We want a powered hand for adults who have lost a hand below the elbow. It's a left medium to start with: five digits driven by muscle signals, supplied complete with its forearm socket. Prosthetic clinics will order it from our catalogue, fit it and service it at their own bench, so they must be able to change a finger or a drive. Reckon on 1,000 a year. It's a premium product: cost matters less than weight, strength and looks, but I don't want money spent where nobody gains.

It has to pass for a hand: at most 225 mm from the end of the forearm to the middle fingertip, 95 mm across the knuckles, and 1 kg with socket and battery. One straight finger must bear 32 N at its pad, and 44 N sideways at its middle joint. The thumb must bear 40 N, the closed fingers must carry 152 N between them, and the knuckles must take 500 N toward the wrist when someone leans on them. I want 30 N between the thumb and two fingertips, 20 N in a key grip, and open to closed in under 2 s. A grip must hold with the power off. An open finger knocked on its back should give, not break. Allow for 1,000 grips a day on one charge, with dust and crumbs about; a glove covers wet jobs.

It must fit the clinics' 50 mm quick-disconnect wrist, which turns freely by hand and passes 7.4 V and 6 A through six contacts, and their 27 x 18 x 9.5 mm skin electrodes. Every limb differs; start from one 232 mm round just below the elbow, ending 110 mm below the condyles. We have a small machine shop, an assembly room and an electronics bench. Around us are the usual suppliers for castings, forgings, mouldings, rubber, sheet metal, springs, printing, heat treatment and plating.

**Design reasoning**

**What each finger has to hold**

Four fingers share the 152 N, so each carries 38 N. That is mild, because a handle lies close to the knuckle. The hard case is 32 N on the pad of a straight finger, pushing it open with the power off. The pinch needs about 15 N from each of two fingers, and only for as long as it takes to close. The holding load should therefore rest on something that locks, and the motor need only be sized for the grip.

**Where the motors go**

A suitable gear motor is 12 mm across and 40 mm long. The first finger segment is 36 or 42 mm between joints, so the motor and its transmission won't fit there. A worm wheel at the knuckle is compact, but the holding torque is 4.5 N m (worked below). On a wheel of 7 mm radius that is about 650 N on one or two small teeth.

I put four screw drives in the palm. Each pulls a nut, and a short brass clevis joins the nut to the finger. A motor in line behind its screw would reach past the base of the palm, so it lies beside the screw. A spur pair of 29 and 27 teeth joins them at 11.2 mm centres. No wire enters a finger.

**Two joints from one pull**

A second motor for the middle joint would add mass at the far end. A crossed link from knuckle to fingertip segment bends that joint instead. The price is leverage. Near straight, the load point moves 42 + 2.63 x 38 = 142 mm per radian of knuckle, while the nut moves 11.24 mm. So 32 N becomes 32 x 142 / 11.24 = 404 N on the nut.

An M3 screw carries that at 404 / 5.03 mm² = 80 MPa. With the finger straight only about eight turns are engaged in the bronze insert, which gives some 21 MPa on the flanks. That is acceptable for a standing load. The lead angle is 3.4° against a friction angle of 6.6°, so the screw locks and needs no brake. A 3 x 8 x 3.5 mm thrust ball bearing, rated 590 N static, takes the pull.

The knuckle feels link and clevis together: (346 + 404) / 2 = 375 N on each of two bearings in the middle finger, and 383 N in the index. With the load at the index tip, 49 mm beyond the middle joint, it is (469 + 489) / 2 = 479 N. A flanged 4 x 9 x 4 mm ball bearing is rated only 390 N, even with a full complement of balls. So each knuckle has two turned bushes of that size in phosphor bronze, which see 479 / (4 x 4) = 30 MPa. A steel spacer on the axle turns in each, in grease. The little finger would need them least, but one kind serves all four. A sideways 44 N on a long finger gives 44 x 42 / 6 = 308 N.

**Grip from a small motor**

The current limit is 1.4 A. A finger's motor then gives 1.4 x 4.8 x 6.6 x 27/29 x 0.88 = 36 mN m at the screw. At an efficiency of 0.33 that pulls 2π x 36 x 0.33 / 0.5 = 150 N. With the middle knuckle bent 33°, shortly before the pinch closes, the nut moves 13.3 mm per radian and the pad about 113 mm. The link then pulls 111 N, and friction in the knuckle's bushes takes 0.15 x 2 x (150 + 111) = 78 N mm of the nut's 1,995 N mm. So each finger presses with (1,995 - 78) / 113 = 17 N.

Unloaded, the nut runs at 20 mm/s and covers its 21 mm in 1.05 s.

**A finger that gives when knocked**

The clevis pulls on a cross pin at the near end of a curved slot in the finger frame. A blow on the back of an open finger slides the slot along the pin, and the finger folds by about 35° while the nut stands still. A torsion spring in the middle joint, preloaded to 10.8 N mm, opens the finger again.

**A thumb for two grips**

A key grip needs the thumb beside the index finger, and a pinch needs it opposite. A sixth motor for that swing would take room that the palm no longer has. The wearer swings the thumb through 68° with the other hand, and a hardened cam drops into one of two notches. It holds 0.7 N m, by estimate.

Flexion is powered from inside the thumb itself, with a 21:1 motor and the same screw thread: 1.4 x 3.4 x 21 x 0.8 = 80 mN m, or 330 N. On a lever of 11.5 mm that is 3.8 N m, and I estimate 26 N at the pad.

**A palm that can be opened**

The front chassis is milled from 7075, because four fanned bores, seats and knuckles must agree in one block. The rear chassis is an A356 investment casting with 1.8 mm walls, since it follows the skin of the palm. A stainless strut, 3.2 mm square, closes the open back. If it took the whole 500 N it would see 500 / 10.2 = 49 MPa. It buckles at about 4,000 N over its free 64 mm.

Three screws join the halves from the finger side, and the middle and ring fingers stand in the driver's way. Their knuckles are therefore separate pieces on tenons, each held by two screwed pins. The outer knuckles are part of the block.

**Choosing processes at a thousand hands**

- **Finger frames, clevises, wishbone and thumb castings** are investment cast. They are small, curved shapes with a few accurate holes, which are reamed afterwards.
- **Links** are laser cut, because they are flat.
- **Lead screws, key screws and tenon pins** are cold headed, with rolled threads.
- **Covers and fingertip shells** are injection moulded, so they need draft and a clean parting line.
- **Pads and gaiter** are compression moulded silicone. The gaiter is thin enough to be peeled off its last.
- **Forearm shell and inner socket** are sintered PA12. Each is made once, for one wearer, so a mould would never pay.

**The socket**

The inner socket is a 2 mm cup round the limb. Two wings close in above the condyles and carry the arm. The brim flares away from the skin on a 6 mm radius and ends in a 3 mm round. The shell holds the battery beyond the end of the limb, and a turned aluminium ring takes the wrist coupling.

**Power and wiring**

The main bought parts are the motors, bearings, wrist unit, electrodes, switch and a 2.2 Ah two-cell pack. Each motor has its own driver board on a three-wire lead from the main board. If all five digits stall, I estimate 4.7 A cold and 5.9 A warm through the 6 A wrist, and five that started together would draw 7 A for some milliseconds. The main board therefore starts the digits 20 ms apart, and lowers the drivers' limits over the bus so that their total stays within 5.5 A. The thumb's lead passes a grommet near the swing axis, with slack.

**Assembly and service**

1. The index and little fingers go on the front chassis first.
2. The actuators, built complete, are slid in from behind. One screw each draws them tight; the middle and ring ones get theirs after their digits.
3. The thumb is built as a unit and set in the rear chassis, and the halves are joined.
4. The middle and ring digits follow, then gear cover, strut, wrist unit, back cover and gaiter.

**Check against the brief**

- **Length, 225 mm:** met, 201 mm with the finger straight.
- **Knuckle width, 95 mm:** met, 83 mm.
- **Mass, 1 kg:** the budget is 875 g, of which 625 g is hand and wrist. A piece-by-piece sum comes nearer 950 g. To be weighed.
- **32 N on a finger:** met on paper at the pad. The clevis governs: it pulls 414 N, or 414 / (1.9 x 2.42) = 90 MPa beside its middle pin, of some 120 MPa proof stress for cast CC754S brass. With the load at the index tip that rises to 109 MPa, too close to call met, so the clevis needs more section or a stronger alloy before release. Under that tip load each knuckle bush bears 479 N, or 30 MPa, the nut's thread 21 x 489 / 404 = 25 MPa, and the thrust bearing 489 N of its 590 N. The finger is to be tested.
- **44 N sideways:** each knuckle bush sees 308 N, or 19 MPa. To be tested.
- **40 N on the thumb:** an estimated 487 N on a 590 N bearing when the thumb is pushed open. To be tested. Missed across the swing, where the detent gives way at about 13 N, and at 8 N with the thumb fully open, its pad 86 mm from the swing axis. Before release the swing needs a latch, freed by the other hand, that holds 40 x 0.086 = 3.4 N m; room for it has to be found, and the thumb will no longer yield to a sideways knock.
- **152 N carried:** 38 N at 42 mm is 1.6 N m, at most 142 N on a nut. Met for the drive if the handle lies on the first segments. The wrist and the socket's hold on the limb are to be tested.
- **500 N on the knuckles:** the strut alone would carry it; the castings and joints are to be tested.
- **Pinch 30 N, key grip 20 N:** 34 N and 26 N calculated. To be tested.
- **Closing in 2 s:** met unloaded, 1.05 s for the fingers and 1.44 s for the thumb's full travel. Starting in turn adds at most 0.08 s.
- **Hold without power:** met by the self-locking screws.
- **Knocks:** met for open fingers. A bent finger folds less, only about 16° from 53°, and the thumb doesn't fold at all.
- **1,000 grips:** five motors at about 0.5 A for 1 s each way use 5 A s a grip, so 1.4 Ah of the 2.2 Ah. To be tested with the electronics running. Wear at that rate, 365,000 grips a year, isn't shown; the bronze threads and return springs are to be cycled.
- **Dust:** the gaiter covers the palm. The knuckle bushes are greased but not sealed. The thumb shell's vents and the front ends of the nuts' bores are open, so some can get in. To be tested. Nothing is sealed against liquid.
- **Wrist and electrodes:** they fit. The wrist is the 50 mm unit itself, and the cup's windows are 27.2 x 18.2 mm. With the digits started in turn and held to 5.5 A in all, the wrist's contacts stay within their 6 A, with little to spare. The cap may slow a full fist. The current is to be measured.
- **Limb:** the first socket follows the given one, 232 mm round just below the elbow and ending 110 mm below the condyles, and each later socket is shaped for its wearer.
- **Service:** possible, but changing a finger's drive means taking two digits off and splitting the chassis. That is the price of so full a palm.
- **Cost:** not costed.

The latch for the thumb's swing is not yet in the model, which has only the detent there. Nor is the stronger clevis.

design.py (build123d, millimetres) builds the pieces and their assembly, and ends with product, the parts list, where each made piece names the folder of its shop programs. Its other words: bodies: what moves as one, the first standing still; joins: how the copies of a body hold; joints: a tree, each at 0 in the pose drawn; stops: copies that meet at the end of a range; loops: pins that close a linkage; couples: gears, screws, belts and cables; followers: pushed along until they touch; springs: their two ends; order: each copy with the way it comes from, and how far; show: about six seconds of the product at work; stands: false if it is held, hung or bolted down; mounted: what a wall, door or bench holds; slings: cloth or cord fast to two bodies; carries: the load of its use; yearly: how many are made in a year; spec: the ratings, loads, sizes and flows of such a product; drives: what moves each axis; tools: tool points with their payload; harnesses: wires and cables with their ends, holds and runs, cut to length. Part 1 of 4:

FILE: design.py
"""Left myoelectric hand, medium, with four linkage fingers and a two-position thumb, on its forearm socket."""
import math
from bisect import bisect
from collections import namedtuple
from functools import cache
from itertools import accumulate

from build123d import *

Finger = namedtuple("Finger", "knuckle fan roll length tip flex")
Bore = namedtuple("Bore", "at along d depth kind sink", defaults=["drill", 0])  # kind: drill, flat, ream, tap or "blind tap"; sink: a countersink's diameter
PITCH = {1.6: 0.35, 2: 0.4, 2.5: 0.45, 3: 0.5, 5: 0.5, 8.5: 0.5, 9: 0.5}  # ISO 261 and DIN 13: coarse threads, and M5, M8.5 and M9 fine
DRAFT, CAST_R = 1, 0.6
RUN, PRESS, SEAT = 0.03, 0.02, 0.01  # play of a running fit; interference of a pin or gear, and of a bearing
SUNK_HEADS, SUNK, LEAD_IN = {1.6: 3, 2.9: 5.5, 3: 6.7}, 0.2, 0.3  # heads of ISO 7046, 7050 and 10642, and how far they lie below the face; the chamfer on seats and spigots
Z_TO_X, Z_TO_Y = Rot(0, 90, 0), Rot(-90, 0, 0)
Z_TO_BACK, Z_TO_SIDE, FLIP = Rot(0, -90, 0), Rot(90, 0, 0), Rot(180, 0, 0)

# Skeleton. Hand frame: X from the base of the hand to the fingers, Y toward the thumb, Z out of the palm.
HAND = Pos(0, 0, 49.4) * Rot(0, 0, -90)
BLOCK_X, BLOCK_SKEW = 68, -5
BLOCK = Pos(BLOCK_X, 0, 0) * Rot(0, 0, BLOCK_SKEW)
SHORT, LONG = 36, 42
FINGERS = {
    "index": Finger((24.5, 25.7, -10.8), 6, 5, SHORT, "long", 4),
    "middle": Finger((30.5, 5.7, -16), 1.5, -2, LONG, "long", 8),
    "ring": Finger((28, -15.5, -16.2), -1.5, -5, LONG, "ring", 10),
    "little": Finger((24, -35.6, -11.8), -5.5, -13, SHORT, "little", 5),
}
FINGER_TRAVEL = 90
LINK_BASE, LINK_EYE = (5.5, -4.5), (4.5, 4.5)  # the cross link's pins: on the knuckle, on the distal segment
DRIVE_PIN, CLEVIS_L, CLEVIS_JOINT = (12, 8.5), 18, 8.5
NUT_Z, GEAR_CENTRES = 12.5, 11.2
MOTOR_Z = NUT_Z - GEAR_CENTRES
PIN_D, PIN_L, THUMB_PIN_L, CROSS_PIN_D, AXLE_D, TRUNNION_PIN_D = 2, 8, 10, 2.5, 3, 4

# Front chassis and knuckles; x and z from each knuckle's axis
FACE_X, MOUTH_X, SPIGOT_X, RECESS_X, SHELF_Z = -5.4, -14.5, -16.5, -22.5, 8.4
BAND_X, SEAT_X, BLOCK_L, BAY, BOSS_BAY, SHOULDER_Y = 15, 11, 35, 12.6, 10, 8.3
BOSS_W, BOSS_TOP, BOSS_EDGE, RECESS_W, SCALLOP_W, NOTCH_W, NOTCH_RISE = 14.6, 6, 0.5, 13.4, 5.6, 4.6, 6.6
JOIN_SCREWS = [(13.8, -8), (-4.7, -9.6), (-22.9, -7.6)]
JOIN_PINS, JOIN_PIN_DEPTH = [(y, z - 4) for y, z in JOIN_SCREWS[::2]], 4  # dowels between the chassis halves
BAND = [(38.5, -7), (36.2, -14), (29, -18.8), (12, -22.9), (-5, -24), (-23, -22.8), (-37, -18.6), (-42.6, -13.5), (-44.6, -6)]
REBATE = [(34.4, -6), (32.6, -12), (27.5, -16.4), (12, -21), (-5, -22), (-22, -20.5), (-34.9, -15.5), (-39.2, -11.1), (-40.7, -6)]
COVER_PINS, COVER_PIN_D, COVER_PIN_L = [(14.3, -17.2), (-24.5, -16.8)], 2, 6
STRUT_AT, STRUT_BAR, STRUT_EYE, STRUT_PIN, STRUT_FOOT = (3.6, -4.7, -16.5), 3.2, 6.2, 3, (4, 7.4)  # the chassis link
KEY_X, KEY_SEAT, KEY_SCREW, KEY_DOG, KEY_ROOM, KEYWAY_W, KEYWAY_FLOOR, OVERTRAVEL = -19.5, 1, (3, 9), (2.3, 1.6), (10, 3.2), 2.4, 2.2, 0.1
KNUCKLE_W, KNUCKLE_TOP, KNUCKLE_BACK, KNUCKLE_EDGE = 8, 5.5, -8.3, 1.4
KNUCKLE_NOSE = [(4.5, -3.3, 5), (3.5, 0.5, 5)]
LINK_T, LINK_SLOT, LINK_SLOT_X, LINK_W, LINK_BOW, LINK_KNEES, EYE_R = 1.52, 1.7, 0.3, 2.6, 1.6, (12, 4.5), 2.2
TENON_W, TENON_TOP, TENON_BOTTOM, TENON_L, TENON_R, TENON_PIN = 10.6, 7, -2.5, 5.5, 2.1, (-8, 3)
TENON_PLAY = 0.06  # on each side; the pins and the shoulder place the knuckle
TENON_PIN_D, TENON_PIN_TOP, TENON_THREAD, TENON_SLOT = 2.5, SHELF_Z - 0.1, 3.2, (0.5, 0.7)  # the thread in the pocket's floor
BEARING, BEARING_FLANGE, SPACER_FLANGE, SIDE_PLAY = (4, 9, 4), (10.3, 1), (5.2, 0.3), 0.1
BEARING_FACE = KNUCKLE_W / 2 + BEARING_FLANGE[1]

# Proximal segments
FRAME_IN, FRAME_WAIST, FRAME_T, WEB_Z, WEB_T = 5.1, 0.9, 1.6, -3.4, 1.3
FRAME_OUT = FRAME_IN + FRAME_T
EAR_GAP, EAR_FACE_X = 2 * (BEARING_FACE + SPACER_FLANGE[1]) + SIDE_PLAY, 5.6  # milled between the knuckle's ears
COVER_GAP, COVER_T, COVER_ARCH, EAR_R, LOBE_R = 0.1, 1.25, (7.4, 10.4), 4.1, 3.1
FOLD_SLOT, FOLD_SLOT_W = [DRIVE_PIN, (16, 7.4), (19.4, 4.8)], CROSS_PIN_D + 0.3
AXLE_HEAD = (5, 1.2)
# Music wire, 0.12 N mm a degree: 10.8 N mm hold the finger open against 1.7 times its weight, and a fist winds it to 1100 MPa
SPRING_WIRE, SPRING_R, SPRING_COILS, SPRING_PITCH, SPRING_LEGS, SPRING_LEAN, SPRING_BEND, SPRING_PRELOAD = 0.6, 2.95, 10, 0.62, (9, 5.5), 1.5, 10, 90

# Distal segments. Rows: x, back, palm side, half width, fullness
FINGER_ROWS = [(2, -5.3, 7, 6.6, 2.8), (9, -5.8, 7.2, 6.7, 2.7)]
FINGERTIP_ROWS = [(23, -5.8, 6.7, 6.5, 2.5), (26.5, -5.4, 6.2, 6.2, 2.4), (30, -4, 8.2, 6.2, 2.4), (37, -0.8, 10.8, 6.1, 2.4), (43, 2.3, 12.3, 5.7, 2.3)]
FINGERTIP_END, FINGERTIP_RISE = 6, 1.6
TIPS = {"long": (0, 1), "ring": (-4.5, 1), "little": (-7.5, 0.88)}  # shift along the finger, scale
PAD_SEAT = [(27, 16), (27.8, 5.2), (30.5, 3.3, 2), (34.6, 4.9), (34.2, 2), (40.6, 4.6), (38.4, 6.5), (52, 12), (52, 16)]
NAIL = [(36.5, -3), (52, -3), (52, 7.5), (38, 0.5, 1)]
SCOOP = [(4.4, 9.5), (8.2, 5.5, 3), (22, 8), (22, 9.5)]  # the hollow on the palm side, behind the pad
FINGERTIP_SCREWS, ROOT_SCREW = [(28, -1.2), (43.4, 5.7)], (11, -1.6)
TONGUE, SPRING_ROOM, SPRING_HUB, SHELL_T, KEEL = 4.9, 3.55, 4.75, 1.5, (3.6, 4)
TIP_SCREW, TIP_SCREW_L, TIP_SCREW_HEAD, TIP_SCREW_SEAT = 1.4, 4, (2.4, 0.8), 1.2

# Finger actuators
NUT_D, NUT_L, NUT_SLOT, NUT_FACET, NUT_PIN, SLIDE_PLAY = 7, 31.4, (3.2, 5.3), 1.3, 2.8, 0.05
GREASE_BORE, NUT_WALL, NUT_VENT, HOUSING_VENT = 3.3, 0.7, (1, 9.6, 3.1), (1.5, -54.4)  # vents: diameter, place, and the floor of the nut's groove
INSERT, INSERT_FLANGE, INSERT_RELIEF = (5, 7.4), (6.6, 0.6), (4.3, 1.1)
SCREW_D, LEAD, SCREW_TIP_X = 3, 0.5, -30.1
HOUSING_W, HOUSING_TOP, TUBE_D, TUBE_X, FOOT, FOOT_Z = 10.4, 4.8, 9, -35.5, (6.2, 3), 3.8
GUIDE_L, BEARING_X, FLANGE_X, REAR_X, SHOULDER_D = 38.9, -57.5, -63, -65, 4
THRUST, COLLAR, BUSH_FLANGE, END_PLAY = (3, 8, 3.5), (6, 1), (9.4, 0.5), 0.15  # thrust ball bearing F3-8M: 990 N dynamic, 590 N static
SCREW_BUSH_THREAD, SCREW_BUSH_RELIEF, SCREW_BUSH_SKIRT, SCREW_BUSH_WALL = (8.5, 2.6), (7.7, 1.1), (6.3, 0.85), 0.8  # the relief is DIN 76-B
MODULE, PINION_TEETH, GEAR_TEETH, GEAR_W, GEAR_GAP, BACKLASH = 0.4, 29, 27, 3, 0.8, 0.04
MOTOR_D, MOTOR_L, ENCODER_L, NOSE_D, NOSE_FLAT, SHAFT_D, SHAFT_FLAT = 12, 40, 3, 6, 2.6, 3, 1
GEARHEADS = {"finger": (9, 1.5, 5.8, 3), "thumb": (13, 3, 8.9, 3)}  # lengths of the head, its pilot, the shaft and its flat; the pinion stops on the flat's end
MOTOR_SCREW, MOTOR_SCREW_R, MOTOR_SCREW_RIM = (1.6, 4), 4.75, 0.3  # the tallest ISO 7046 head, 1 high, stands so far proud: 0.5 short of the pinion
BOARD_X, BOARD_PAD, BOARD_PAD_L, BOARD_SCREW_Y = -60, 1.5, 6, 3.5
BOARD_SCREW, BOARD_THREAD = (1.6, 2.5), 2.3  # short, as the thrust bearing's seat lies under them
BOARD_Z, THUMB_BOARD_Z = NUT_Z + HOUSING_TOP + BOARD_PAD, MOTOR_D / 2 + 0.3
DRIVER_BOARD, DRIVER_CORNERS, DRIVER_W, DRIVER_T = (-7.5, 18), (1, 3), 11, 0.8

# Thumb. Bracket frame: X along the swing axis, Z toward the thumb. Thumb frame: X along its actuator, from the trunnion.
SWING_AXIS, LATERAL, SWING = (14, 19), 32, 68
BRACKET = Pos(0, *SWING_AXIS) * Rot(LATERAL - 90, 0, 0)
TRUNNION, THUMB_RISE, THUMB_RANGE = (9, 21), 27, (-24, 36)
THUMB = Pos(TRUNNION[0], 0, TRUNNION[1]) * Rot(0, -THUMB_RISE, 0)
WISHBONE_BASE, THUMB_LINK_BASE = (11, 9), (10, 13.2)  # on the bracket
WISHBONE_EYE = (25, -3.5)  # on the thumb
END_JOINT, TIP_BEND, TIP_EYE = (82, 2.5), 26, (5.5, -7.5)
BARREL, BARREL_R, WING_X, WING, CHEEK, BRACKET_SLOT = (4.5, 19), 4.4, 14.4, (8.4, -3, 2), 4.4, 3.2
DECK_Z, DECK_Y, DECK_T, LUGS, LUG_R = 13.8, 3.5, 1.8, (4, 34, 38.5), 4.2
BOLT_D, BOLT_HEAD, BOLT_SLOT, BOLT_THREAD, BOLT_RELIEF, STOP_Y = 4.5, (6, 2.5), (0.8, 1.2), 3, (2.3, 1.1), 5.8
ADJUSTER, SWING_WASHER = (3, 6), (5, 10, BARREL[0] - LUGS[0])
# The greased detent is pressed with 96 N, 119 N on the crest: it holds 0.7 N m, 13 N at the pad, and is pushed over with 0.9
CAM_D, CAM_T, CAM_RIDGE, CAM_LAND, CAM_SPRING = 10, 3, 0.7, 0.5, (1.4, 9.2, 2.5, 12.5)  # spring: wire, outside, coils, free length
CAM_FOOT, CAM_TOE, CAM_FLANK, CAM_HUB, CAM_SEAT_T, CAM_SEAT_KEY = 9, 0.8, (9, 0.5, 3.8), (6, 5), 2.4, (3.15, 1.2)
CAM_X = BARREL[1] + CAM_SEAT_T
MAGNET, MAGNET_AT, MAGNET_SEAT, REED, REED_AT = (3, 2), (16.8, -9.4, -0.5), 1.3, (9, 2.5, 2.5), (9.7, 7.9)
PLUNGER_D, PLUNGER_NECK, PLUNGER, THUMB_SCREW_TIP = 9.2, 7.9, (-3.8, 22.8), 10.4
THUMB_SEAT_X, THUMB_COLLAR, THUMB_BUSH, MOTOR_LOCK, MOTOR_LOCK_X = 34.6, (7, 0.8), (5, 2.8), (2, 3), 36.3
BUSH_THREAD, BUSH_SLOT, BUSH_STEP_X = (9, 2), (1.2, 0.6), 30.9
THUMB_TUBE_X, THUMB_TUBE_W, THUMB_BLOCK, THUMB_BLOCK_Z, THUMB_ARM = 8, 11.2, (21, 38), -6.4, (6.2, 7.6)
ARM_ROOT, ARM_SWELL = 8.5, (29.5, 32.5, 50, 71)  # the arms are thicker toward the block
WISHBONE_T, WISHBONE_PIN, STUB_DEPTH, THUMB_LINK_T, THUMB_LINK_BOW, THUMB_LINK_KNEES = 2, 2.5, 3.4, 3.04, 2.3, (15, 6)
THUMB_ROWS = [(33, -12.8, 10.6, 10.8, 2.7), (43, -12.8, 10.8, 10.9, 2.7), (53, -12.4, 10.6, 10.7, 2.7), (63, -11.7, 9.4, 10.1, 2.8), (73, -11, 8.2, 9.5, 3.4), (80, -10.6, 10, 9.4, 4.6), (89, -10.4, 10.6, 9.4, 5)]
THUMB_WALL, THUMB_GAP, THUMB_NOTCH, THUMB_SHELL_SCREW = 1.3, 4, (74, 8.4), (36, -3)
CUFF_BEAD, CUFF_BEAD_H = (38.6, 39.8), 0.5  # the gaiter's cuff snaps over it
VENT_EDGE, VENTS = 0.3, [(45, -0.6, 8.8), (49.4, 0, 8.9), (53.8, 0.8, 8.8), (58.2, 1.8, 8.3), (62.4, 3.4, 7.4)]
THUMB_TIP_ROWS = [(3.2, -10.4, 4, 7.6, 2.8), (10, -10.8, 4.2, 7.9, 2.5), (16, -9.6, 4, 7.8, 2.3), (21.5, -7.6, 3.4, 7, 2.2)]
THUMB_TIP_END, THUMB_TIP_SCREWS, THUMB_FLAT, THUMB_FLAT_TILT = 7.6, [(10, 0), (21, 0.2)], (27.5, 0.4), 20
THUMB_NAIL = [(9.5, 6), (15, 3.1, 3), (26, 2.3), (26, 6)]
THUMB_PAD_SEAT = [(34, 8), (23, 8), (24.4, -3.4, 1), (20.6, -4.3), (21.8, -1.9), (14.8, -3.6), (16.8, -5.2), (11, -6.7, 1.5), (10, -15), (34, -15)]

# Palm. Rows: x, y from, y to, back, palm side, fullness on the little finger's side and on the thumb's, and the same of the back.
# The cast chassis and the moulded covers stand 0.7 or more off the actuators
SEAM_Z = -5
PALM_ROWS = [(0, -23.4, 23.6, -23, 22, 2.1, 2.2, 2, 2), (7, -28.6, 29, -23.6, 21.4, 2.1, 2.6, 2.3, 2.3), (16, -33.4, 33.6, -24.2, 20, 2.2, 3.1, 2.7, 2.7), (30, -37.4, 36.8, -24.8, 17.8, 2.55, 3.6, 2.9, 2.9),
             (50, -40.6, 37.8, -25, 14.4, 3, 3.8, 2.9, 2.7), (68, -42.8, 36.6, -24.5, 10.8, 2.9, 3.8, 2.85, 2.5), (83, -44, 35.8, -24, 9.4, 2.9, 3.8, 2.4, 2.4)]
LIP = [(71, 10.1), (73.5, 9), (75.6, 7.2), (77.2, 4.8), (78.4, 2.2), (79.6, -0.2), (81.2, -2.2), (83, -3.2)]  # x, palm side
CHASSIS_T, BACK_T, GAITER_T, RIB_H, RIB_W = 1.8, 1.6, 1.3, 0.7, 3
GAITER_EDGE, STRAP, STRAP_R, GAITER_FRONT = -13, (2.6, 13.6), 2.2, (9.6, -39, 31.5)
FOOT_FOLD, FOOT_FOLD_D = [(4, 12, 19), (6.6, 3.8, 23.6), (18.3, -1.4, 23), (30.3, -3.2, 20.8), (41.3, -1.4, 18.6), (48.4, 7.4, 17.2), (49.4, 16, 16), (43, 25, 12)], 4.6  # the roll round the bellows' foot
BEADS, BEAD_GROOVE, BEAD_SQUEEZE = [(16, 46), (54, 64)], 0.8, 0.2
RIBS = [[(58, -50), (66, -5), (67.5, 44)], [(52, -50), (60.3, -5), (62, 44)], [(46, -50), (54.6, -5), (56.5, 44)], [(40, -50), (49, -5), (51, 44)], [(34, -50), (39, -27), (42.5, -6)], [(28, -50), (33, -28), (36.5, -8)],
        *([(x, 33), (x + 0.1, 38), (x, 44)] for x in (45.6, 40.1))]
# Thumb bellows, in the bracket's frame: centre x, y, z, half length, half width, tilt toward the fingers, lean toward the palm
BELLOWS = [(24.5, 6, -9, 26, 17, 0, 30), (24, 4, -1, 26.4, 17.6, 0, 25), (23.6, 2.2, 6, 25.4, 16.4, 0, 15), (23.6, 1.3, 13, 23.8, 15.2, 2, 6), (25.4, 1.2, 21, 22.4, 14.2, 11, 0), (32, 1, 28, 17.6, 13.2, 25, 0), (40, 0.3, 34.2, 14.2, 12.4, 44, 0), (47, 0, 39.3, 13.2, 12.3, 63, 0)]
FOLD = [(0, 0, 1), (0.4, 0.2, 0.5), (0.72, 0.7, 0.1), (0.9, 0.9, 0.1), (1, 0, 1)]  # along one fold: its swell, and its share of the crease
CUFF = [[(0, 0, 1), (0.2, 0.1, 0.5), (0.4, 0.1, 0)], [(0.4, 0.1, 0), (0.43, 0.7, 0), (0.5, 0.9, 0)], [(0.5, 0.9, 0), (0.9, 0.9, 0)], [(0.9, 0.9, 0), (0.97, 0.65, 0), (1, 0, 0)]]  # the last fold ends in a raised band
FOLD_T, CREASES = 0.8, [0, 0, 3, 4, 4, 3.2, 0, 0]  # the creases under the thumb unfold by 18 mm when it is opposed
FOLD_INSIDE = [(0.04, -FOLD_T, 1), (0.68, 0.25 - FOLD_T, 0.08), (0.78, 0.25 - FOLD_T, 0.04), (0.87, -FOLD_T, 1)]
CUFF_INSIDE = [(0.04, -FOLD_T, 1), (0.45, -0.7, 0), (0.76, -0.45, 0), (0.84, -GAITER_T, 0), (1.1, -GAITER_T, 0)]
WALL_T, WRIST_SCREWS, STRUT_SCREW, WRIST_PILOT = 3.5, [(-11, 11.7), (11, 11.7)], (2.6, -13.5), 16
JOIN_RIB, JOIN_FLARE, COVER_SCREWS, COVER_SCREW_SEAT, POST_D, LEAD_HOLE = (4.4, 6, 5.9), (4.8, 4.6), [(10, -23), (10, 22)], -11, 4.6, (30.3, 7.2, 5)
JOIN_GUSSET = (1.8, 4.5, 2)  # width, depth behind the post, and the height at which it has that depth
JOIN_TAPER, JOIN_FOOT_R, GROMMET_BORE = 0.45, 1.9, 2.5
MAIN_Z, MAIN_T, MAIN_SCREW, GUARD_SCREWS = 10, 1, (41, 6.5), [(18.9, 11.5), (16.5, -15.5)]
MAIN_BOARD = [(4.2, -16.5), (6, -18.5), (21, -18.5), (24, -15), (54, -15), (54, 10), (37, 10), (37, 1), (22.5, 1), (22.5, 14.4), (20.4, 18.5), (4.2, 18.5)]
MAIN_SOCKETS = {"J1": (14.9, -1), **{f"J{2 + k}": (6.6, 15.9 - 9 * k) for k in range(4)}, "J6": (12.2, 15.9), "J7": (33.6, -2.6), "J8": (13.6, 5)}
GUARD_X, GUARD_TOP, GUARD_T = 21.3, 2, 1.5
GUARD = [(-30.2, GUARD_TOP + 1), (-30.2, -10.5), (-24, -18.6, 8), (-2, -22.4, 40), (19, -18.6, 8), (28, -9), (28, GUARD_TOP + 1)]
GUARD_NOTCH = [(-3.4, -26), (5.2, -26), (4.9, -11.2), (0.6, -11.2), (-3.1, -15.5)]
BLENDS, BLEND = [(26, -14.9, 7), (5.4, -19.2, 4), (-16, -19.2, 5), (-35.4, -14.4, 10)], (10.5, 18)  # the knuckles' ribs run out on the back cover: y, z and taper; diameter and length
BUTTON_AT, BUTTON, BUTTON_Z, BUTTON_T, TAIL_HOLE = (58, -3.5), (13.5, 8.5), -24, 1.1, 4.5

# Wrist and socket: the 50 mm electric quick-disconnect wrist
WRIST_D, NECK_D, NECK_L, PLATE_L, WIRE_BORE = 50, 42, 3.5, 6, 7
NECK_NOTCHES, NECK_NOTCH_W, NECK_NOTCH_R = (-48, 25), 3.2, 20  # degrees from the back of the hand toward the thumb
PLUG_D, PLUG_L, PLUG_STUD, STUD_PITCH, BALLS, BALL_X = 35, 20, (12, 8), 1.5, 20, -19
ARM_X, COUPLING_D, COUPLING_END, RING_D, RING_L = -11, 44, -30, 47, 23
LOCK_X, LOCK_WIRE, LOCK_GROOVE = ARM_X - 1.4, 1, 1.1
VH2, VH3, ZH, SHROUD = (7.9, 8.5, 7), (11.9, 8.5, 7), (6.1, 3.5, 3), 0.7  # JST sockets
COUPLING_SOCKETS = [(0, -13, *VH2), (-3.5, 13, *ZH), (6.5, 13, *ZH)]
COUPLING_KEY, COUPLING_KEY_R, COUPLING_PLAY, RING_MOUTH = (2, 3), 20.9, 0.06, 38.6
RING_GROOVES, RING_GROOVE = (-17, -23, -29), (3, 0.5)  # they key the ring in its resin
FOREARM_ROWS = [(-215, -41, 50, -48, 38, 2.1, 2.1), (-175, -40.3, 49.3, -47, 37.5, 2.1, 2.1), (-140, -35, 45.5, -43, 35, 2.1, 2.1), (-100, -27.5, 37.5, -35, 30, 2.1, 2.1),
                (-60, -25.8, 29.6, -28, 26.4, 2, 2), (-35, -25.4, 25.8, -25.8, 25.4, 2, 2), (ARM_X, -25, 25, -25, 25, 2, 2)]
FOREARM_T, LINER_T = 2, 2
# The limb, 232 round at the brim: x, half width, half depth. The elbow's condyles lie at -236, and the wings close in behind them
LIMB_ROWS = [(-266, 27, 33), (-254, 31, 36), (-236, 37.5, 38), (-215, 37, 37), (-186, 34, 35), (-154, 30, 30)]
LIMB_END, LINER_AXIS = -126, (4.5, -5)
BRIM_ROWS = [(-20, -215.5), (20, -215.5), (42, -222), (56, -237), (68, -253), (88, -260), (115, -255), (145, -244), (175, -239), (185, -239)]  # degrees from the elbow's crease, x
FLARE_R, FLARE, FLARE_LIP = 6, 80, 3  # the brim's radius against the skin, its angle, and the diameter of its rolled edge
LINER_SPIGOT, BULKHEAD_X, FOAM_X, SOCKET_SCREW_X, SOCKET_SCREW = 7.5, -152, -105.9, -211, (2.9, 8)
PACK, PACK_X, PACK_AXIS, PACK_SOCKET, FOAM = (52, 35, 21), -77, (3, 0), (-12.5, 0.8), (12, 4)  # two 103450 cells in their wrap
PACK_PLAY, PACK_SWELL, CRADLE_T = 0.5, 2.9, 2.4  # the pack swells into a foam pad
ELECTRODE, ELECTRODE_AT = (27, 18, 9.5), (-188, 31.8, 4)
PORT_D, PORT_X, PORT_OFFSET, PORT_LEAN, PORT_ROLL = 22, -132, 13, 48, -25  # the tube through which a sock pulls the limb in
PORT_RIM = (1.8, 0.5)  # width and height
PORT = Pos(PORT_X, *LINER_AXIS) * Rot(PORT_ROLL, 0, 0) * Pos(0, PORT_OFFSET, 0) * Rot(0, 0, PORT_LEAN)
SWITCH_X, SWITCH_R, SWITCH_ROLL, SWITCH_TILT = -153, 44.2, 21, 6.5
SWITCH = Pos(SWITCH_X, *LINER_AXIS) * Rot(90 + SWITCH_ROLL, 0, 0) * Pos(0, 0, -SWITCH_R) * Rot(0, -SWITCH_TILT, 0)
SWITCH_DROP, SWITCH_BEZEL, SWITCH_GAP, SWITCH_KEY = [(-5.5, 0, 9.5), (9, 0, 6)], (2.6, 1.2), 0.4, 1.8  # a teardrop that points at the wrist; the bezel's width and height
SWITCH_CONTACTS, SWITCH_CONTACT_D = [(8.6, 0), (5.8, 0), (-8.6, 0), (-7.6, -2.9), (-7.6, 2.9)], 1.2
SWITCH_DEPTH = 7


# Outlines and lofts

def belt(circles, grow=0):
    """The face inside a belt laid anticlockwise round circles (x, y, r); a negative radius is a hollow."""
    rings = [(Vector(x, y), r + grow) for x, y, r in circles]
    spans = []
    for (a, ra), (b, rb) in zip(rings, rings[1:] + rings[:1]):
        way = math.atan2((b - a).Y, (b - a).X) - math.asin((rb - ra) / (b - a).length)
        out = Vector(math.sin(way), -math.cos(way))
        spans.append((a + out * ra, b + out * rb))
    edges = []
    for (start, end), (following, _) in zip(spans, spans[1:] + spans[:1]):
        edges += [Edge.make_line(start, end), Edge.make_tangent_arc(end, (end - start).normalized(), following)]
    return Face(Wire(edges))


def corners(points, radius=0.3):
    """The circles that round an anticlockwise polygon; a third number is that corner's own radius."""
    circles = []
    for before, here, after in zip(points[-1:] + points, points, points[1:] + points[:1]):
        at, r = Vector(*here[:2]), here[2] if len(here) > 2 else radius
        u, v = (Vector(*before[:2]) - at).normalized(), (Vector(*after[:2]) - at).normalized()
        centre = at + (u + v).normalized() * (r / math.sin(math.acos(u.dot(v)) / 2))
        circles.append((centre.X, centre.Y, math.copysign(r, v.cross(u).Z)))
    return circles


def mirrored(points):
    """A plan that is symmetric about X, from its half on the -Y side."""
    return points + [(p[0], -p[1], *p[2:]) for p in reversed(points)]


def drafted(circles, side, depth, draft=DRAFT, start=0):
    """An outline in XZ drawn out toward one side; it narrows by the draft, or widens if that is negative."""
    lean = math.tan(math.radians(draft))
    return Solid.make_loft([Plane.XZ.offset(-side * y) * belt(circles, -lean * y).outer_wire() for y in (start, depth)], True)


def peg(at, along, d, length, draft=0):
    plane, end = Plane(at, z_dir=along), d / 2 - length * math.tan(math.radians(draft))
    return Solid.make_cone(d / 2, end, length, plane) if draft else Solid.make_cylinder(d / 2, length, plane)


def slab(x, y, z):
    return Solid.make_box(*(abs(b - a) for a, b in (x, y, z)), Plane((min(x), min(y), min(z))))


def tap_drill(bore):
    """Diameter and depth of the drill that goes ahead of a tap or reamer."""
    if "tap" in bore.kind:
        return round(bore.d - PITCH[bore.d], 2), bore.depth + 1.6 * PITCH[bore.d]
    return (round(bore.d - 0.15, 1), bore.depth + 0.6) if bore.kind == "ream" else (bore.d, bore.depth)


def drilled(bores):
    """What drill, tap, reamer and countersink take out, with the drill's point."""
    tools = []
    for bore in bores:
        core, deep = tap_drill(bore)
        mouth = [(bore.sink / 2, 0), (bore.d / 2, (bore.sink - bore.d) / 2)] if bore.sink else [(bore.d / 2, 0)]
        steps = [(0, 0), *mouth, (bore.d / 2, bore.depth), (core / 2, bore.depth), (core / 2, deep), (0, deep + 0.3 * core * (bore.kind != "flat"))]
        outline = Wire.make_polygon([(r, 0, z) for r, z in dict.fromkeys(steps)])
        tools.append(Plane(bore.at, z_dir=bore.along) * Solid.revolve(Face(outline), 360, Axis.Z))
    return tools


def across(point, d, width, kind="ream"):
    """A hole along Y, right through a width."""
    return Bore((point[0], width / 2, point[1]), (0, -1, 0), d, width + 0.5, kind)


def between(rows, x):
    """The row at x, on curves through the given rows that never overshoot them."""
    rates = [[(v - u) / (b[0] - a[0]) for u, v in zip(a, b)] for a, b in zip(rows, rows[1:])]
    slopes = [rates[0], *([2 * p * q / (p + q) if p * q > 0 else 0 for p, q in zip(a, b)] for a, b in zip(rates, rates[1:])), rates[-1]]
    k = min(max(bisect([r[0] for r in rows], x) - 1, 0), len(rows) - 2)
    h = rows[k + 1][0] - rows[k][0]
    t = (x - rows[k][0]) / h
    return [(1 + 2 * t) * (1 - t) ** 2 * a + t * (1 - t) ** 2 * h * p + t * t * (3 - 2 * t) * b + t * t * (t - 1) * h * q for a, b, p, q in zip(rows[k], rows[k + 1], slopes[k], slopes[k + 1])]


def steps(start, end, count):
    return [start + (end - start) * k / count for k in range(count + 1)]


def arch(y0, y1, high, power):
    """Half a section in YZ, from y1 over to y0; power 2 is an ellipse, 5 nearly square. Its feet lean in for draft."""
    y, half, lean = (y0 + y1) / 2, (y1 - y0) / 2, abs(high) * math.tan(math.radians(1.5 * DRAFT))
    turns = steps(0, math.pi, 200)
    left, right = power if isinstance(power, tuple) else (power, power)
    full = lambda t: 4 / (left + right + (right - left) * math.sin(math.cos(t) * math.pi / 2))
    rise = [0, *(math.sin(t) ** full(t) for t in turns[1:-1]), 0]
    fine = [complex(y + (half - lean * r) * math.copysign(abs(math.cos(t)) ** full(t), math.cos(t)), high * r) for t, r in zip(turns, rise)]
    run = [0, *accumulate(abs(b - a) for a, b in zip(fine, fine[1:]))]
    spots = [(bisect(run, s) - 1, s) for s in steps(0, run[-1], 12)[1:-1]]
    points = [fine[0], *(fine[i] + (fine[i + 1] - fine[i]) * (s - run[i]) / (run[i + 1] - run[i]) for i, s in spots), fine[-1]]
    ways = [Vector(0, -lean, way * high).normalized() * (run[-1] / 12) for way in (1, -1)]
    return Edge.make_spline([Vector(0, p.real, p.imag) for p in points], ways, parameters=list(range(13)), scale=False)


def section(y0, y1, back, front, above, below, side=0):
    halves = [arch(y0, y1, front, above), arch(y0, y1, back, below)]
    return Wire([halves[side < 0], Edge.make_line((0, y0, 0), (0, y1, 0))] if side else halves)


def palm(start, end, grow=0, side=0, lip=()):
    """The palm's hard skin, grown outward; its sections turn by degrees from the wrist's face to the knuckle block's."""
    wires = []
    for x, top in [(x, None) for x in steps(start, end, max(round((end - start) / 4), 3))] + list(lip):
        row, ahead = between(PALM_ROWS, x), between(PALM_ROWS, x + 0.1)
        y0, y1, z0, z1 = (row[k] + (-1) ** k * grow * math.hypot(1, (ahead[k] - row[k]) * 10) for k in (1, 2, 3, 4))
        place = Pos(x, 0, SEAM_Z) * Rot(0, 0, BLOCK_SKEW * min(max(x / BLOCK_X, 0), 1))
        wires.append(place * section(y0, y1, z0 - SEAM_Z, (z1 if top is None else top + grow) - SEAM_Z, (row[5], row[6]), (row[7], row[8]), side))
    return Solid.make_loft(wires)


def digit(rows, side, wall=0, dome=0, rise=0, span=None):
    """One side (or both: 0) of a finger's skin, parted on XZ, with a domed tip that rises toward the palm."""
    start, end = span or (rows[0][0], rows[-1][0])
    stations = [between(rows, x) for x in steps(start, end, max(round((end - start) / 1.8), 3))]
    x, z0, z1, half, power = stations[-1]
    for angle in (16, 32, 47, 61, 73, 83) if dome else ():
        along, size = math.sin(math.radians(angle)), math.cos(math.radians(angle))
        middle = (z0 + z1) / 2 + rise * along
        stations.append((x + dome * along, middle - (z1 - z0) / 2 * size, middle + (z1 - z0) / 2 * size, half * size, power))
    return Solid.make_loft([Pos(x, 0, 0) * Z_TO_SIDE * section(z0 + wall, z1 - wall, wall - half, half - wall, power, power, -side) for x, z0, z1, half, power in stations])


def turned(profile):
    """A turned piece about Z, from its outline (radius, z)."""
    with BuildPart() as piece:
        with BuildSketch(Plane.XZ):
            add(Face(Wire.make_polygon(profile)))
        revolve(axis=Axis.Z)
    return piece.part


def sleeve(bore, outside, length, edge=0.15):
    """The outline of a bush or, without a bore, a pin."""
    r = outside / 2
    return [(bore / 2, 0), (r - edge, 0), (r, edge), (r, length - edge), (r - edge, length), (bore / 2, length)]


def flanged(bore, outside, length, flange, edge=LEAD_IN):
    """The outline of a bush whose flange (diameter, thickness) lies below z = 0."""
    rim, back = flange[0] / 2, -flange[1]
    return [(bore / 2, back), (rim, back), (rim, 0), (outside / 2, 0), *sleeve(bore, outside, length, edge)[3:]]


# Linkages: points in a digit's plane are complex numbers x + iz

def polar(length, degrees):
    return length * complex(math.cos(math.radians(degrees)), math.sin(math.radians(degrees)))


def heading(way):
    return math.degrees(math.atan2(way.imag, way.real))


def on(point, degrees=0, y=0):
    point = complex(*point) if isinstance(point, tuple) else point
    return Pos(point.real, y, point.imag) * Rot(0, -degrees, 0)


def knuckle_frame(finger):
    return Pos(*finger.knuckle) * Rot(0, 0, finger.fan) * Rot(finger.roll, 0, 0)


def link_length(length):
    return abs(length + complex(*LINK_EYE) - complex(*LINK_BASE))


def nut_x(flex):
    """Where the nut's pin stands when the knuckle is bent so far."""
    pin = complex(*DRIVE_PIN) * polar(1, flex)
    return pin.real - math.sqrt(CLEVIS_L ** 2 - (pin.imag - NUT_Z) ** 2)


Pose = namedtuple("Pose", "base proximal distal link clevis nut")


def finger_pose(finger):
    """Where the crossed four-bar and the slider crank put each link of a finger."""
    joint, base, eye = polar(finger.length, finger.flex), complex(*LINK_BASE), complex(*LINK_EYE)
    reach = abs(base - joint)
    lever = heading(base - joint) - math.degrees(math.acos((reach ** 2 + abs(eye) ** 2 - link_length(finger.length) ** 2) / (2 * reach * abs(eye))))
    pin, nut = complex(*DRIVE_PIN) * polar(1, finger.flex), complex(nut_x(finger.flex), NUT_Z)
    root = HAND * BLOCK * knuckle_frame(finger)
    return Pose(root, root * on(0j, finger.flex), root * on(joint, lever - heading(eye)), root * on(base, heading(joint + polar(abs(eye), lever) - base)), root * on(nut, heading(pin - nut)), root * on(nut))


def stroke(finger):
    """How far the nut can go, in and out."""
    return [round(nut_x(flex) - nut_x(finger.flex) + side * OVERTRAVEL, 2) for flex, side in ((FINGER_TRAVEL, -1), (0, 1))]


def on_bracket(point):
    return complex(*TRUNNION) + point * polar(1, THUMB_RISE)


WISHBONE_SPAN = on_bracket(complex(*WISHBONE_EYE)) - complex(*WISHBONE_BASE)
THUMB_LINK_SPAN = on_bracket(complex(*END_JOINT) + complex(*TIP_EYE) * polar(1, -TIP_BEND)) - complex(*THUMB_LINK_BASE)


# Front chassis and knuckles

KNUCKLE_BORES = [across((0, 0), BEARING[1] - SEAT, KNUCKLE_W)._replace(sink=BEARING[1] + 2 * LEAD_IN), across(LINK_BASE, PIN_D - PRESS, KNUCKLE_W)]
NUT_BORE = Bore((SPIGOT_X, 0, NUT_Z), (1, 0, 0), NUT_D + 0.2, 2.5)
KEY_BORE = Bore((KEY_X, 0, KEY_SEAT), (0, 0, 1), KEY_SCREW[0] + 0.2, 3.5)
STRUT_PIN_BORE = Bore(STRUT_AT, (0, 0, 1), STRUT_PIN - PRESS, 4.6, "ream")
BAYS = {"index": (-BAY, 24), "middle": (-13, 13), "ring": (-13, BOSS_BAY), "little": (-24, BAY)}
BOSS_RADII = {"index": (5, 7), "middle": (1.5, 1.5), "ring": (1.5, 1.5), "little": (7, 5)}
INTEGRAL, SEPARATE, OUTER_SIDE = ("index", "little"), ("middle", "ring"), {"index": 1, "little": -1}


def tenon_bores(top, depth, d=TENON_PIN_D + RUN, kind="ream"):
    return [Bore((TENON_PIN[0], side * TENON_PIN[1], top), (0, 0, -1), d, depth, kind) for side in (1, -1)]


TENON_BORES = tenon_bores(TENON_TOP, TENON_TOP - TENON_BOTTOM + 0.5)
POCKET_BORES = tenon_bores(SHELF_Z, SHELF_Z - TENON_TOP + 1) + tenon_bores(TENON_BOTTOM + 0.5, TENON_THREAD + 1.2, TENON_PIN_D, "blind tap")
TENON_PIN_PROFILE = [(r, z - TENON_THREAD) for r, z in sleeve(0, TENON_PIN_D, TENON_PIN_TOP - TENON_BOTTOM + TENON_THREAD, 0.1)]


def make_tenon_pin():
    """Its plain shank passes the pocket's roof and the tenon, and its tip is screwed into the floor; it comes out again when the nut is drawn in."""
    with BuildPart() as pin:
        add(turned(TENON_PIN_PROFILE))
        with Locations((0, 0, TENON_PIN_TOP - TENON_BOTTOM)):
            Box(2 * TENON_PIN_D, TENON_SLOT[0], 2 * TENON_SLOT[1], mode=Mode.SUBTRACT)
    return pin.part


def tenon_outline(play=0):
    return belt(corners([(-TENON_W / 2, TENON_BOTTOM), (TENON_W / 2, TENON_BOTTOM), (TENON_W / 2, TENON_TOP), (-TENON_W / 2, TENON_TOP)], TENON_R), -play)


def knuckle_outline(start):
    return [(start, KNUCKLE_BACK + 3, 3), *KNUCKLE_NOSE, (start, KNUCKLE_TOP - 3, 3)]


@cache
def knuckle_nose(start=FACE_X):
    with BuildPart() as nose:
        with BuildSketch(Plane.XZ):
            add(belt(knuckle_outline(start - 1)))
        extrude(amount=KNUCKLE_W / 2, both=True)
        fillet([e for f in nose.faces().filter_by(Axis.Y) for e in f.edges()], KNUCKLE_EDGE)
        split(bisect_by=Plane.YZ.offset(start))
    return nose.part


def knuckle_bores(side):
    """One seat, reamed through from this side, takes a bush from each end, pressed in up to its flange."""
    seat, eye = KNUCKLE_BORES
    return [seat._replace(at=(0, side * KNUCKLE_W / 2, 0), along=(0, -side, 0)), eye]


def knuckle_cuts(side=1):
    return [slab((LINK_SLOT_X, 12), (-LINK_SLOT / 2, LINK_SLOT / 2), (-10, 7)), *drilled(knuckle_bores(side))]


def make_knuckle():
    with BuildPart() as knuckle:
        add(knuckle_nose())
        with BuildSketch(Plane.YZ.offset(FACE_X)):
            add(tenon_outline(TENON_PLAY))
        extrude(amount=0.2 - TENON_L)
        chamfer(knuckle.faces().sort_by(Axis.X)[0].edges(), LEAD_IN)
        add(knuckle_cuts() + drilled(TENON_BORES), mode=Mode.SUBTRACT)
    return knuckle.part


@cache
def block_outline(rebated):
    """The knuckle block seen from the fingers: the back, four bosses and the notches between them."""
    back = REBATE if rebated else BAND
    seen = lambda name, y, z: tuple((knuckle_frame(FINGERS[name]) * Pos(MOUTH_X, y, z)).position)[1:]
    crown = []
    for name, radii in reversed(BOSS_RADII.items()):
        for side, radius in zip((-1, 1), radii):
            outer = (name, side) in (("little", -1), ("index", 1))
            foot, top = seen(name, side * BOSS_W / 2, SHELF_Z - 0.4 if outer else 3), seen(name, side * BOSS_W / 2, NUT_Z + BOSS_TOP)
            crown += [(*foot, 2.1 if outer else 0.3), (*top, radius)][::-side]
    with BuildSketch() as outline:
        right, left = BAND[0][0] - 0.05, BAND[-1][0] + 0.05
        add(belt(corners([(left, -30), (right, -30), (right, crown[-1][1] - 0.5, 3), *crown[::-1], (left, crown[0][1] - 0.8, 2.5)])))
        for y, z in JOIN_SCREWS:
            with Locations((y, z + NOTCH_RISE)):
                Rectangle(9, 14, align=(Align.CENTER, Align.MAX))
                SlotCenterPoint((0, 5), (0, 0), NOTCH_W, mode=Mode.SUBTRACT)
        with BuildLine():
            Polyline(back[-1], (back[-1][0], 20), (back[0][0], 20), back[0])
            for k in range(0, len(back) - 2, 2):
                ThreePointArc(*back[k:k + 3])
        make_face(mode=Mode.INTERSECT)
        for finger in () if rebated else FINGERS.values():
            rib = (knuckle_frame(finger) * Pos(1.5, 0, KNUCKLE_BACK + 2.8)).position
            with Locations(Pos(rib.Y, rib.Z) * Rot(0, 0, finger.roll)):
                RectangleRounded(KNUCKLE_W + 1.6, 6, KNUCKLE_EDGE + 0.8)
    return outline.sketch.face()


def boss_cut(x, length, y0=-BOSS_BAY, y1=BOSS_BAY):
    return Solid.extrude(Plane.YZ.offset(x) * belt(corners([(y0, SHELF_Z), (y1, SHELF_Z), (y1, 30), (y0, 30)], 3)), (length, 0, 0))


def bay_cuts(name):
    """What is milled from the front of one finger's bay, in its own frame."""
    return [slab((FACE_X, 30), BAYS[name], (-20, 30)), boss_cut(MOUTH_X, 45, -22 if name == "little" else -BOSS_BAY, 22 if name == "index" else BOSS_BAY)]


def boss_outline(name, grow=0):
    half, (left, right) = BOSS_W / 2, BOSS_RADII[name]
    return belt(corners([(-half, 0, 1), (half, 0, 1), (half, NUT_Z + BOSS_TOP, right), (-half, NUT_Z + BOSS_TOP, left)]), grow)


def boss_edge(name):
    """The chamfer round the top of a boss."""
    stays = Solid.make_loft([Plane.YZ.offset(MOUTH_X - BOSS_EDGE - grow) * boss_outline(name, grow).outer_wire() for grow in (0.3, -BOSS_EDGE - 0.2)], True)
    return Solid.extrude(Plane.YZ.offset(MOUTH_X + 0.1) * boss_outline(name, 0.15), (-BOSS_EDGE - 0.3, 0, 0)).split(Plane.XY.offset(NUT_Z)) - stays


def shoulder(name):
    """The face of the band on the outer side of the index or little knuckle."""
    band = knuckle_frame(FINGERS[name]).inverse() * Solid.extrude(Plane.YZ * block_outline(False), (BLOCK_L, 0, 0))
    return (band & slab((FACE_X - 1, FACE_X), (OUTER_SIDE[name] * SHOULDER_Y, OUTER_SIDE[name] * 30), (-20, 20))).faces().sort_by(Axis.X)[-1]


def shoulder_edge(name):
    """The chamfer round a shoulder."""
    rim = Wire(shoulder(name).edges().sort_by(lambda edge: abs(edge.center().Y))[1:])
    with BuildPart() as cut:
        with BuildSketch(Plane(rim @ 0, (1, 0, 0), rim % 0)):
            Rectangle(4 * BOSS_EDGE, math.sqrt(2) * BOSS_EDGE, math.copysign(45, (rim % 0).Y * (rim @ 0 - rim @ 1).Z))
        sweep(path=rim)
    return cut.part


def recess_cuts():
    """The room for a motor's end and an actuator's tube, milled from the back."""
    return [slab((-40, RECESS_X), (-RECESS_W / 2, RECESS_W / 2), (-20, 25)), boss_cut(RECESS_X, -20, -BOSS_W / 2 - 0.5, BOSS_W / 2 + 0.5)]


def spigot_outline(play=0):
    """An actuator's spigot or its seat: a wedge, which the key screw draws tight on both flanks."""
    return belt([(0, NUT_Z, TUBE_D / 2), (0, *FOOT)], -play)


def actuator_seat():
    outlines = [Plane.YZ.offset(x) * spigot_outline(-grow).outer_wire() for x, grow in ((RECESS_X, LEAD_IN), (RECESS_X + LEAD_IN, 0), (SPIGOT_X, 0))]
    return Solid.make_loft(outlines[:2], True) + Solid.extrude(Face(outlines[1]), (SPIGOT_X - RECESS_X - LEAD_IN, 0, 0))


def key_room():
    half, reach = KEY_ROOM[0] / 2, KEY_ROOM[1]
    return Solid.extrude(Plane.YZ.offset(KEY_X + reach) * belt(corners([(-half, -20), (half, -20), (half, KEY_SEAT), (-half, KEY_SEAT)], TENON_R)), (-10, 0, 0))


def scallop(y, z):
    with BuildSketch() as flute:
        SlotCenterPoint((y, z + 12), (y, z), SCALLOP_W)
    return flute.sketch.face()


def strut_seat():
    x, y, z = STRUT_AT
    return Solid.extrude(Plane.YZ * belt(corners([(y - 5.3, -30), (y + 5.3, -30), (y + 5.3, z), (y - 5.3, z)], TENON_R)), (2 * x, 0, 0))


BLOCK_BORES = [*(Bore((0, y, z), (1, 0, 0), 2.7, SEAT_X + 0.5) for y, z in JOIN_SCREWS),
               *(Bore((0, y, z), (1, 0, 0), COVER_PIN_D, depth, "ream") for pins, depth in ((COVER_PINS, 3.5), (JOIN_PINS, JOIN_PIN_DEPTH)) for y, z in pins)]

def make_front_chassis():
    with BuildPart() as block:
        with BuildSketch(Plane.YZ):
            add(block_outline(True))
        extrude(amount=BAND_X)
        with BuildSketch(Plane.YZ.offset(BAND_X)):
            add(block_outline(False))
        extrude(amount=BLOCK_L - BAND_X)
        with BuildSketch(Plane.YZ.offset(SEAT_X)):
            add([scallop(y, z) for y, z in JOIN_SCREWS])
        extrude(amount=BLOCK_L, mode=Mode.SUBTRACT)
        for name, finger in FINGERS.items():
            seats = [*recess_cuts(), actuator_seat(), key_room(), boss_edge(name)]
            for cut in bay_cuts(name) + seats + drilled([NUT_BORE, KEY_BORE]):
                add(knuckle_frame(finger) * cut, mode=Mode.SUBTRACT)
        for name in INTEGRAL:
            frame = knuckle_frame(FINGERS[name])
            add(frame * knuckle_nose(FACE_X - 0.5))
            add([frame * cut for cut in knuckle_cuts(OUTER_SIDE[name])], mode=Mode.SUBTRACT)
            add(frame * shoulder_edge(name), mode=Mode.SUBTRACT)
        for name in SEPARATE:
            frame = knuckle_frame(FINGERS[name])
            extrude(frame * (Plane.YZ.offset(FACE_X) * tenon_outline()), -TENON_L, mode=Mode.SUBTRACT)
            for cut in drilled(POCKET_BORES):
                add(frame * cut, mode=Mode.SUBTRACT)
        add([strut_seat(), *drilled(BLOCK_BORES)], mode=Mode.SUBTRACT)
        add(drilled([STRUT_PIN_BORE]), mode=Mode.SUBTRACT)
    return block.part


# Proximal segments

def channel(length, half, floor, radius, lean=0, crown=0):
    """A waisted trough along a proximal segment, open toward the palm."""
    waist = [(-6, 0), (4.5, 0), (11.5, FRAME_WAIST), (length - 17, FRAME_WAIST), (length - 8.5, 0), (length + 6, 0)]
    wires = []
    for x in steps(-6, length + 6, 24):
        w = half - between(waist, x)[1]
        keel = [(0, floor - crown, 12)] if crown else []
        outline = corners([(-w, floor, radius), *keel, (w, floor, radius), (w + lean, 30), (-w - lean, 30)])
        wires.append(Plane.YZ.offset(x) * belt(outline).outer_wire())
    return Solid.make_loft(wires)


def proximal_rail(length):
    """The palm-side edge of a proximal segment, from the middle joint back over the slot's lobe."""
    return [(length - 2, EAR_R + 14.1, -14), (13, 1, 10.4), (*DRIVE_PIN, LOBE_R), (DRIVE_PIN[0] - LOBE_R - 1.2, EAR_R + 1.1, -1.1)]


def fold_slot(width):
    with BuildSketch() as slot:
        SlotArc(Edge.make_three_point_arc(*FOLD_SLOT), width)
    return slot.sketch


def frame_bores(length):
    return [across((x, 0), AXLE_D + 0.01, 2 * FRAME_OUT) for x in (0, length)]


@cache
def frame_form(length):
    """The stainless frame as cast: its outside, and the trough that a slide forms."""
    ear = EAR_R - 0.4
    with BuildPart() as frame:
        with BuildSketch(Plane.XZ):
            add(belt([(0, 0.4, ear), (13.4, -5.1, -2), (16.4, -7, 0.9), (length - 7.5, -7, 0.9), (length - 5, -4.7, -1.5), (length, 0.4, ear), *proximal_rail(length)]))
            add(fold_slot(FOLD_SLOT_W), mode=Mode.SUBTRACT)
        extrude(amount=10, both=True)
        add(channel(length, FRAME_OUT, WEB_Z - WEB_T, 2), mode=Mode.INTERSECT)
    return frame.part, channel(length, FRAME_IN, WEB_Z, 0.5)


def make_proximal_frame(length):
    outside, trough = frame_form(length)
    with BuildPart() as frame:
        add(outside)
        add([trough, *drilled(frame_bores(length))], mode=Mode.SUBTRACT)
        Box(2 * EAR_FACE_X, EAR_GAP, 30, mode=Mode.SUBTRACT)
    return frame.part


@cache
def proximal_cover_form(length):
    half, floor = FRAME_OUT + COVER_GAP, WEB_Z - WEB_T - COVER_GAP
    with BuildPart() as cover:
        with BuildSketch(Plane.XZ):
            rail = [(x, z, r - 0.15) for x, z, r in proximal_rail(length)]
            add(belt([(0, 0, EAR_R - 0.1), (8.4, -6, -2), (11.4, -8, 0.9), (length - 7.3, -8, 0.9), (length - 4.8, -5.5, -1.5), (length, 0, EAR_R - 0.1), *rail]))
            add(fold_slot(FOLD_SLOT_W + 0.5), mode=Mode.SUBTRACT)
            with Locations((0, 0), (length, 0)):
                Circle(AXLE_HEAD[0] / 2 + 0.1, mode=Mode.SUBTRACT)
        extrude(amount=10, both=True)
        add(channel(length, half + COVER_T, floor - COVER_T + 0.1, 3.5, crown=0.5), mode=Mode.INTERSECT)
    arch_x, arch_d = COVER_ARCH
    return cover.part, channel(length, half, floor, 2.1, lean=0.36) + peg((arch_x, 0, floor + 3), (0, 0, -1), arch_d, 6, DRAFT)


def make_proximal_cover(length):
    outside, trough = proximal_cover_form(length)
    with BuildPart() as cover:
        add(outside)
        add(trough, mode=Mode.SUBTRACT)
    return cover.part


def link_outline(path):
    """A bar along a path of straights and bends, with an eye at each end."""
    span = path[-1][0]
    with BuildSketch() as outline:
        with BuildLine():
            offset(FilletPolyline(*path, radius=8), LINK_W / 2)
        make_face()
        with Locations(path[0], path[-1]):
            Circle(EYE_R)
        fillet([v for v in outline.vertices() if 0.5 < min(v.X, span - v.X) < EYE_R - 0.05], 3)
    return outline.sketch.face()


def bowed(span, bow, knees):
    return [(0, 0), (knees[0], bow), (span - knees[1], bow), (span, 0)]


def cross_link_path(length):
    """Its knees clear the cover's edge and the return spring."""
    return bowed(link_length(length), LINK_BOW, LINK_KNEES)


def link_bores(span, thickness):
    return [across((x, 0), PIN_D + RUN, thickness) for x in (0, span)]


def flat_link(path, thickness):
    with BuildPart() as link:
        with BuildSketch(Plane.XZ):
            add(link_outline(path))
        extrude(amount=thickness / 2, both=True)
        add(drilled(link_bores(path[-1][0], thickness)), mode=Mode.SUBTRACT)
    return link.part


def make_cross_link(length):
    return flat_link(cross_link_path(length), LINK_T)


def make_return_spring():
    """A torsion spring about Z; both legs leave on the back of the finger."""
    height = SPRING_COILS * SPRING_PITCH
    with BuildPart() as spring:
        with BuildLine() as path:
            turns = [1] * (SPRING_COILS - 1) + [1 + SPRING_BEND / 360]
            coils = [Helix(SPRING_PITCH, turn * SPRING_PITCH, SPRING_R, center=(0, 0, k * SPRING_PITCH - height / 2)) for k, turn in enumerate(turns)]
            first = Line(coils[0] @ 0 - (coils[0] % 0) * SPRING_LEGS[0], coils[0] @ 0)
            Line(coils[-1] @ 1, coils[-1] @ 1 + (coils[-1] % 1) * SPRING_LEGS[1])
        with BuildSketch(Plane(first @ 0, z_dir=first % 0)):
            Circle(SPRING_WIRE / 2)
        sweep(path=path.wire())
    return spring.part


AXLE_THREAD = 4


def axle_bores(length):
    return [Bore((0, 0, z), (0, 0, way), 2, AXLE_THREAD, "blind tap") for z, way in ((0, 1), (length, -1))]


def make_axle(length):
    with BuildPart() as axle:
        add(turned(sleeve(0, AXLE_D, length)))
        add(drilled(axle_bores(length)), mode=Mode.SUBTRACT)
    return axle.part


KNUCKLE_BUSH = flanged(*BEARING[:2], BEARING[2] - BEARING_FLANGE[1], BEARING_FLANGE)
SPACER = flanged(AXLE_D + SEAT, BEARING[0] - RUN, BEARING[2], SPACER_FLANGE, 0.1)


def make_knuckle_bush():
    """A plain bearing: at the index tip, 32 N put 479 N on each, more than a ball bearing of this size can take."""
    return turned(KNUCKLE_BUSH)


def make_spacer():
    """The journal that turns in a knuckle bush. It is set in with grease before the finger goes on, and its flange holds the ear off the bush."""
    return turned(SPACER)


# Distal segments: two shells that shut the pad's dovetail and the link's pin in between them

Tip = namedtuple("Tip", "rows dome rise seat screws eye pin tongue slot root relief hollow nail")


def tip_sizes(kind):
    if kind == "thumb":
        root = [(0, 0, 3.8), (*TIP_EYE, 2.8), (9, -5, 2), (9, 1, 2)]
        relief = corners([(-6, -14), (8.7, -14), (8.7, -5.5, 2.5), (5, -3.2, 2), (5, 8), (-6, 8)])
        return Tip(THUMB_TIP_ROWS, THUMB_TIP_END, 0.5, THUMB_PAD_SEAT, THUMB_TIP_SCREWS, TIP_EYE, THUMB_PIN_L, THUMB_ARM[0] - 0.2, BRACKET_SLOT + 0.1, root, relief, (8.8, 18.2), THUMB_NAIL)
    shift, size = TIPS[kind]
    sized = lambda p: (p[0] * size + shift, *(v * size for v in p[1:]))
    rows = FINGER_ROWS + [(*sized(r[:4]), r[4]) for r in FINGERTIP_ROWS]
    root = [(0, 0, 3.8), (9, -2, 2), (9, 3, 2), (*LINK_EYE, 2.7)]
    relief = corners([(-6, -9), (4.6, -9), (4.6, 0.8, 2), (8, 3, 2.5), (8, 11), (-6, 11)])
    seat = [sized(p) for p in PAD_SEAT]
    return Tip(rows, FINGERTIP_END * size, FINGERTIP_RISE * size, seat, [ROOT_SCREW, *map(sized, FINGERTIP_SCREWS)], LINK_EYE, PIN_L, TONGUE, LINK_SLOT + 0.1, root, relief, (9.2, seat[0][0] - 2), [sized(p) for p in NAIL])


def keel(tip):
    """A round key under the pad's dovetail, shut in between the shells."""
    x, z, _ = (Vector(tip.seat[4]) + Vector(tip.seat[5])) / 2
    return peg((x, -KEEL[1] / 2, z), (0, 1, 0), *KEEL)


def link_slot(tip, side):
    toward = math.copysign(1, tip.eye[1])
    return slab((-6, tip.eye[0] + EYE_R + 0.4), (-side, side * tip.slot / 2), (toward * (abs(tip.eye[1]) - 3.6), toward * 14))


@cache
def tip_form(kind, side):
    """One shell of a fingertip: its outside, and what the mould's core forms. The screws go in from the side -1."""
    tip, way = tip_sizes(kind), (0, side, 0)
    with BuildPart() as outside:
        add(digit(tip.rows, side, dome=tip.dome, rise=tip.rise))
        add(drafted(tip.relief, side, 12, -DRAFT, tip.tongue), mode=Mode.SUBTRACT)
        add(drafted(tip.root, side, tip.tongue))
        for outline in (tip.seat, tip.nail, *[SCOOP] * (kind != "thumb")):
            add(drafted(corners(outline), side, 12, -DRAFT, -1), mode=Mode.SUBTRACT)
        if side < 0:
            add([peg((x, -TIP_SCREW_SEAT, z), way, TIP_SCREW_HEAD[0] + 0.7, 9, -DRAFT) for x, z in tip.screws], mode=Mode.SUBTRACT)
    with BuildPart() as room:
        (x0, x1), rise = tip.hollow, (SCOOP[2][1] - SCOOP[1][1]) / (SCOOP[2][0] - SCOOP[1][0])
        add(digit(tip.rows, 0, SHELL_T, span=(x0 - 1, x1 + 1)))
        keep = [(x0, -5.2), (13, -4.6), (13, -2.4), (x1, -0.6), (x1, 1.4), (14, 1.7), (x0, 5)] if kind == "thumb" else [(x0, -9), (x1, -9), *((x, SCOOP[1][1] - SHELL_T + (x - SCOOP[1][0]) * rise) for x in (x1, x0))]
        add(drafted(corners(keep), side, 12, start=-1), mode=Mode.INTERSECT)
        add([peg((x, -2 * side, z), way, 4.6, 12, -DRAFT) for x, z in tip.screws], mode=Mode.SUBTRACT)
        add(keel(tip))
        add(link_slot(tip, side))
        if kind != "thumb":
            ledge = -SPRING_R - SPRING_WIRE / 2
            add(drafted(corners([(-6, -8), (3.2, -8), (3.2, ledge), (6.8, ledge), (6.8, 0.6), (3.1, 2.1, 1), (0.9, 5), (-6, 5)]), side, SPRING_ROOM, start=-1))
            add(peg((0, side * SPRING_ROOM, 0), (0, -side, 0), SPRING_HUB, SPRING_ROOM - 0.05, DRAFT / 2), mode=Mode.SUBTRACT)
        add([peg((x, -side, z), way, d, 1 + depth) for (x, z), d, depth in (((0, 0), AXLE_D + 0.2, 11), (tip.eye, PIN_D + 0.05, tip.pin / 2 + 0.1), (tip.eye, PIN_D - 0.6, 11))])
        add([peg((x, -side, z), way, *((TIP_SCREW + 0.2, 4) if side < 0 else (0.8 * TIP_SCREW, TIP_SCREW_L - TIP_SCREW_SEAT + 1.5))) for x, z in tip.screws])
    return outside.part, room.part


def make_tip_shell(kind, side):
    outside, room = tip_form(kind, side)
    with BuildPart() as shell:
        add(outside)
        add(room, mode=Mode.SUBTRACT)
    return shell.part
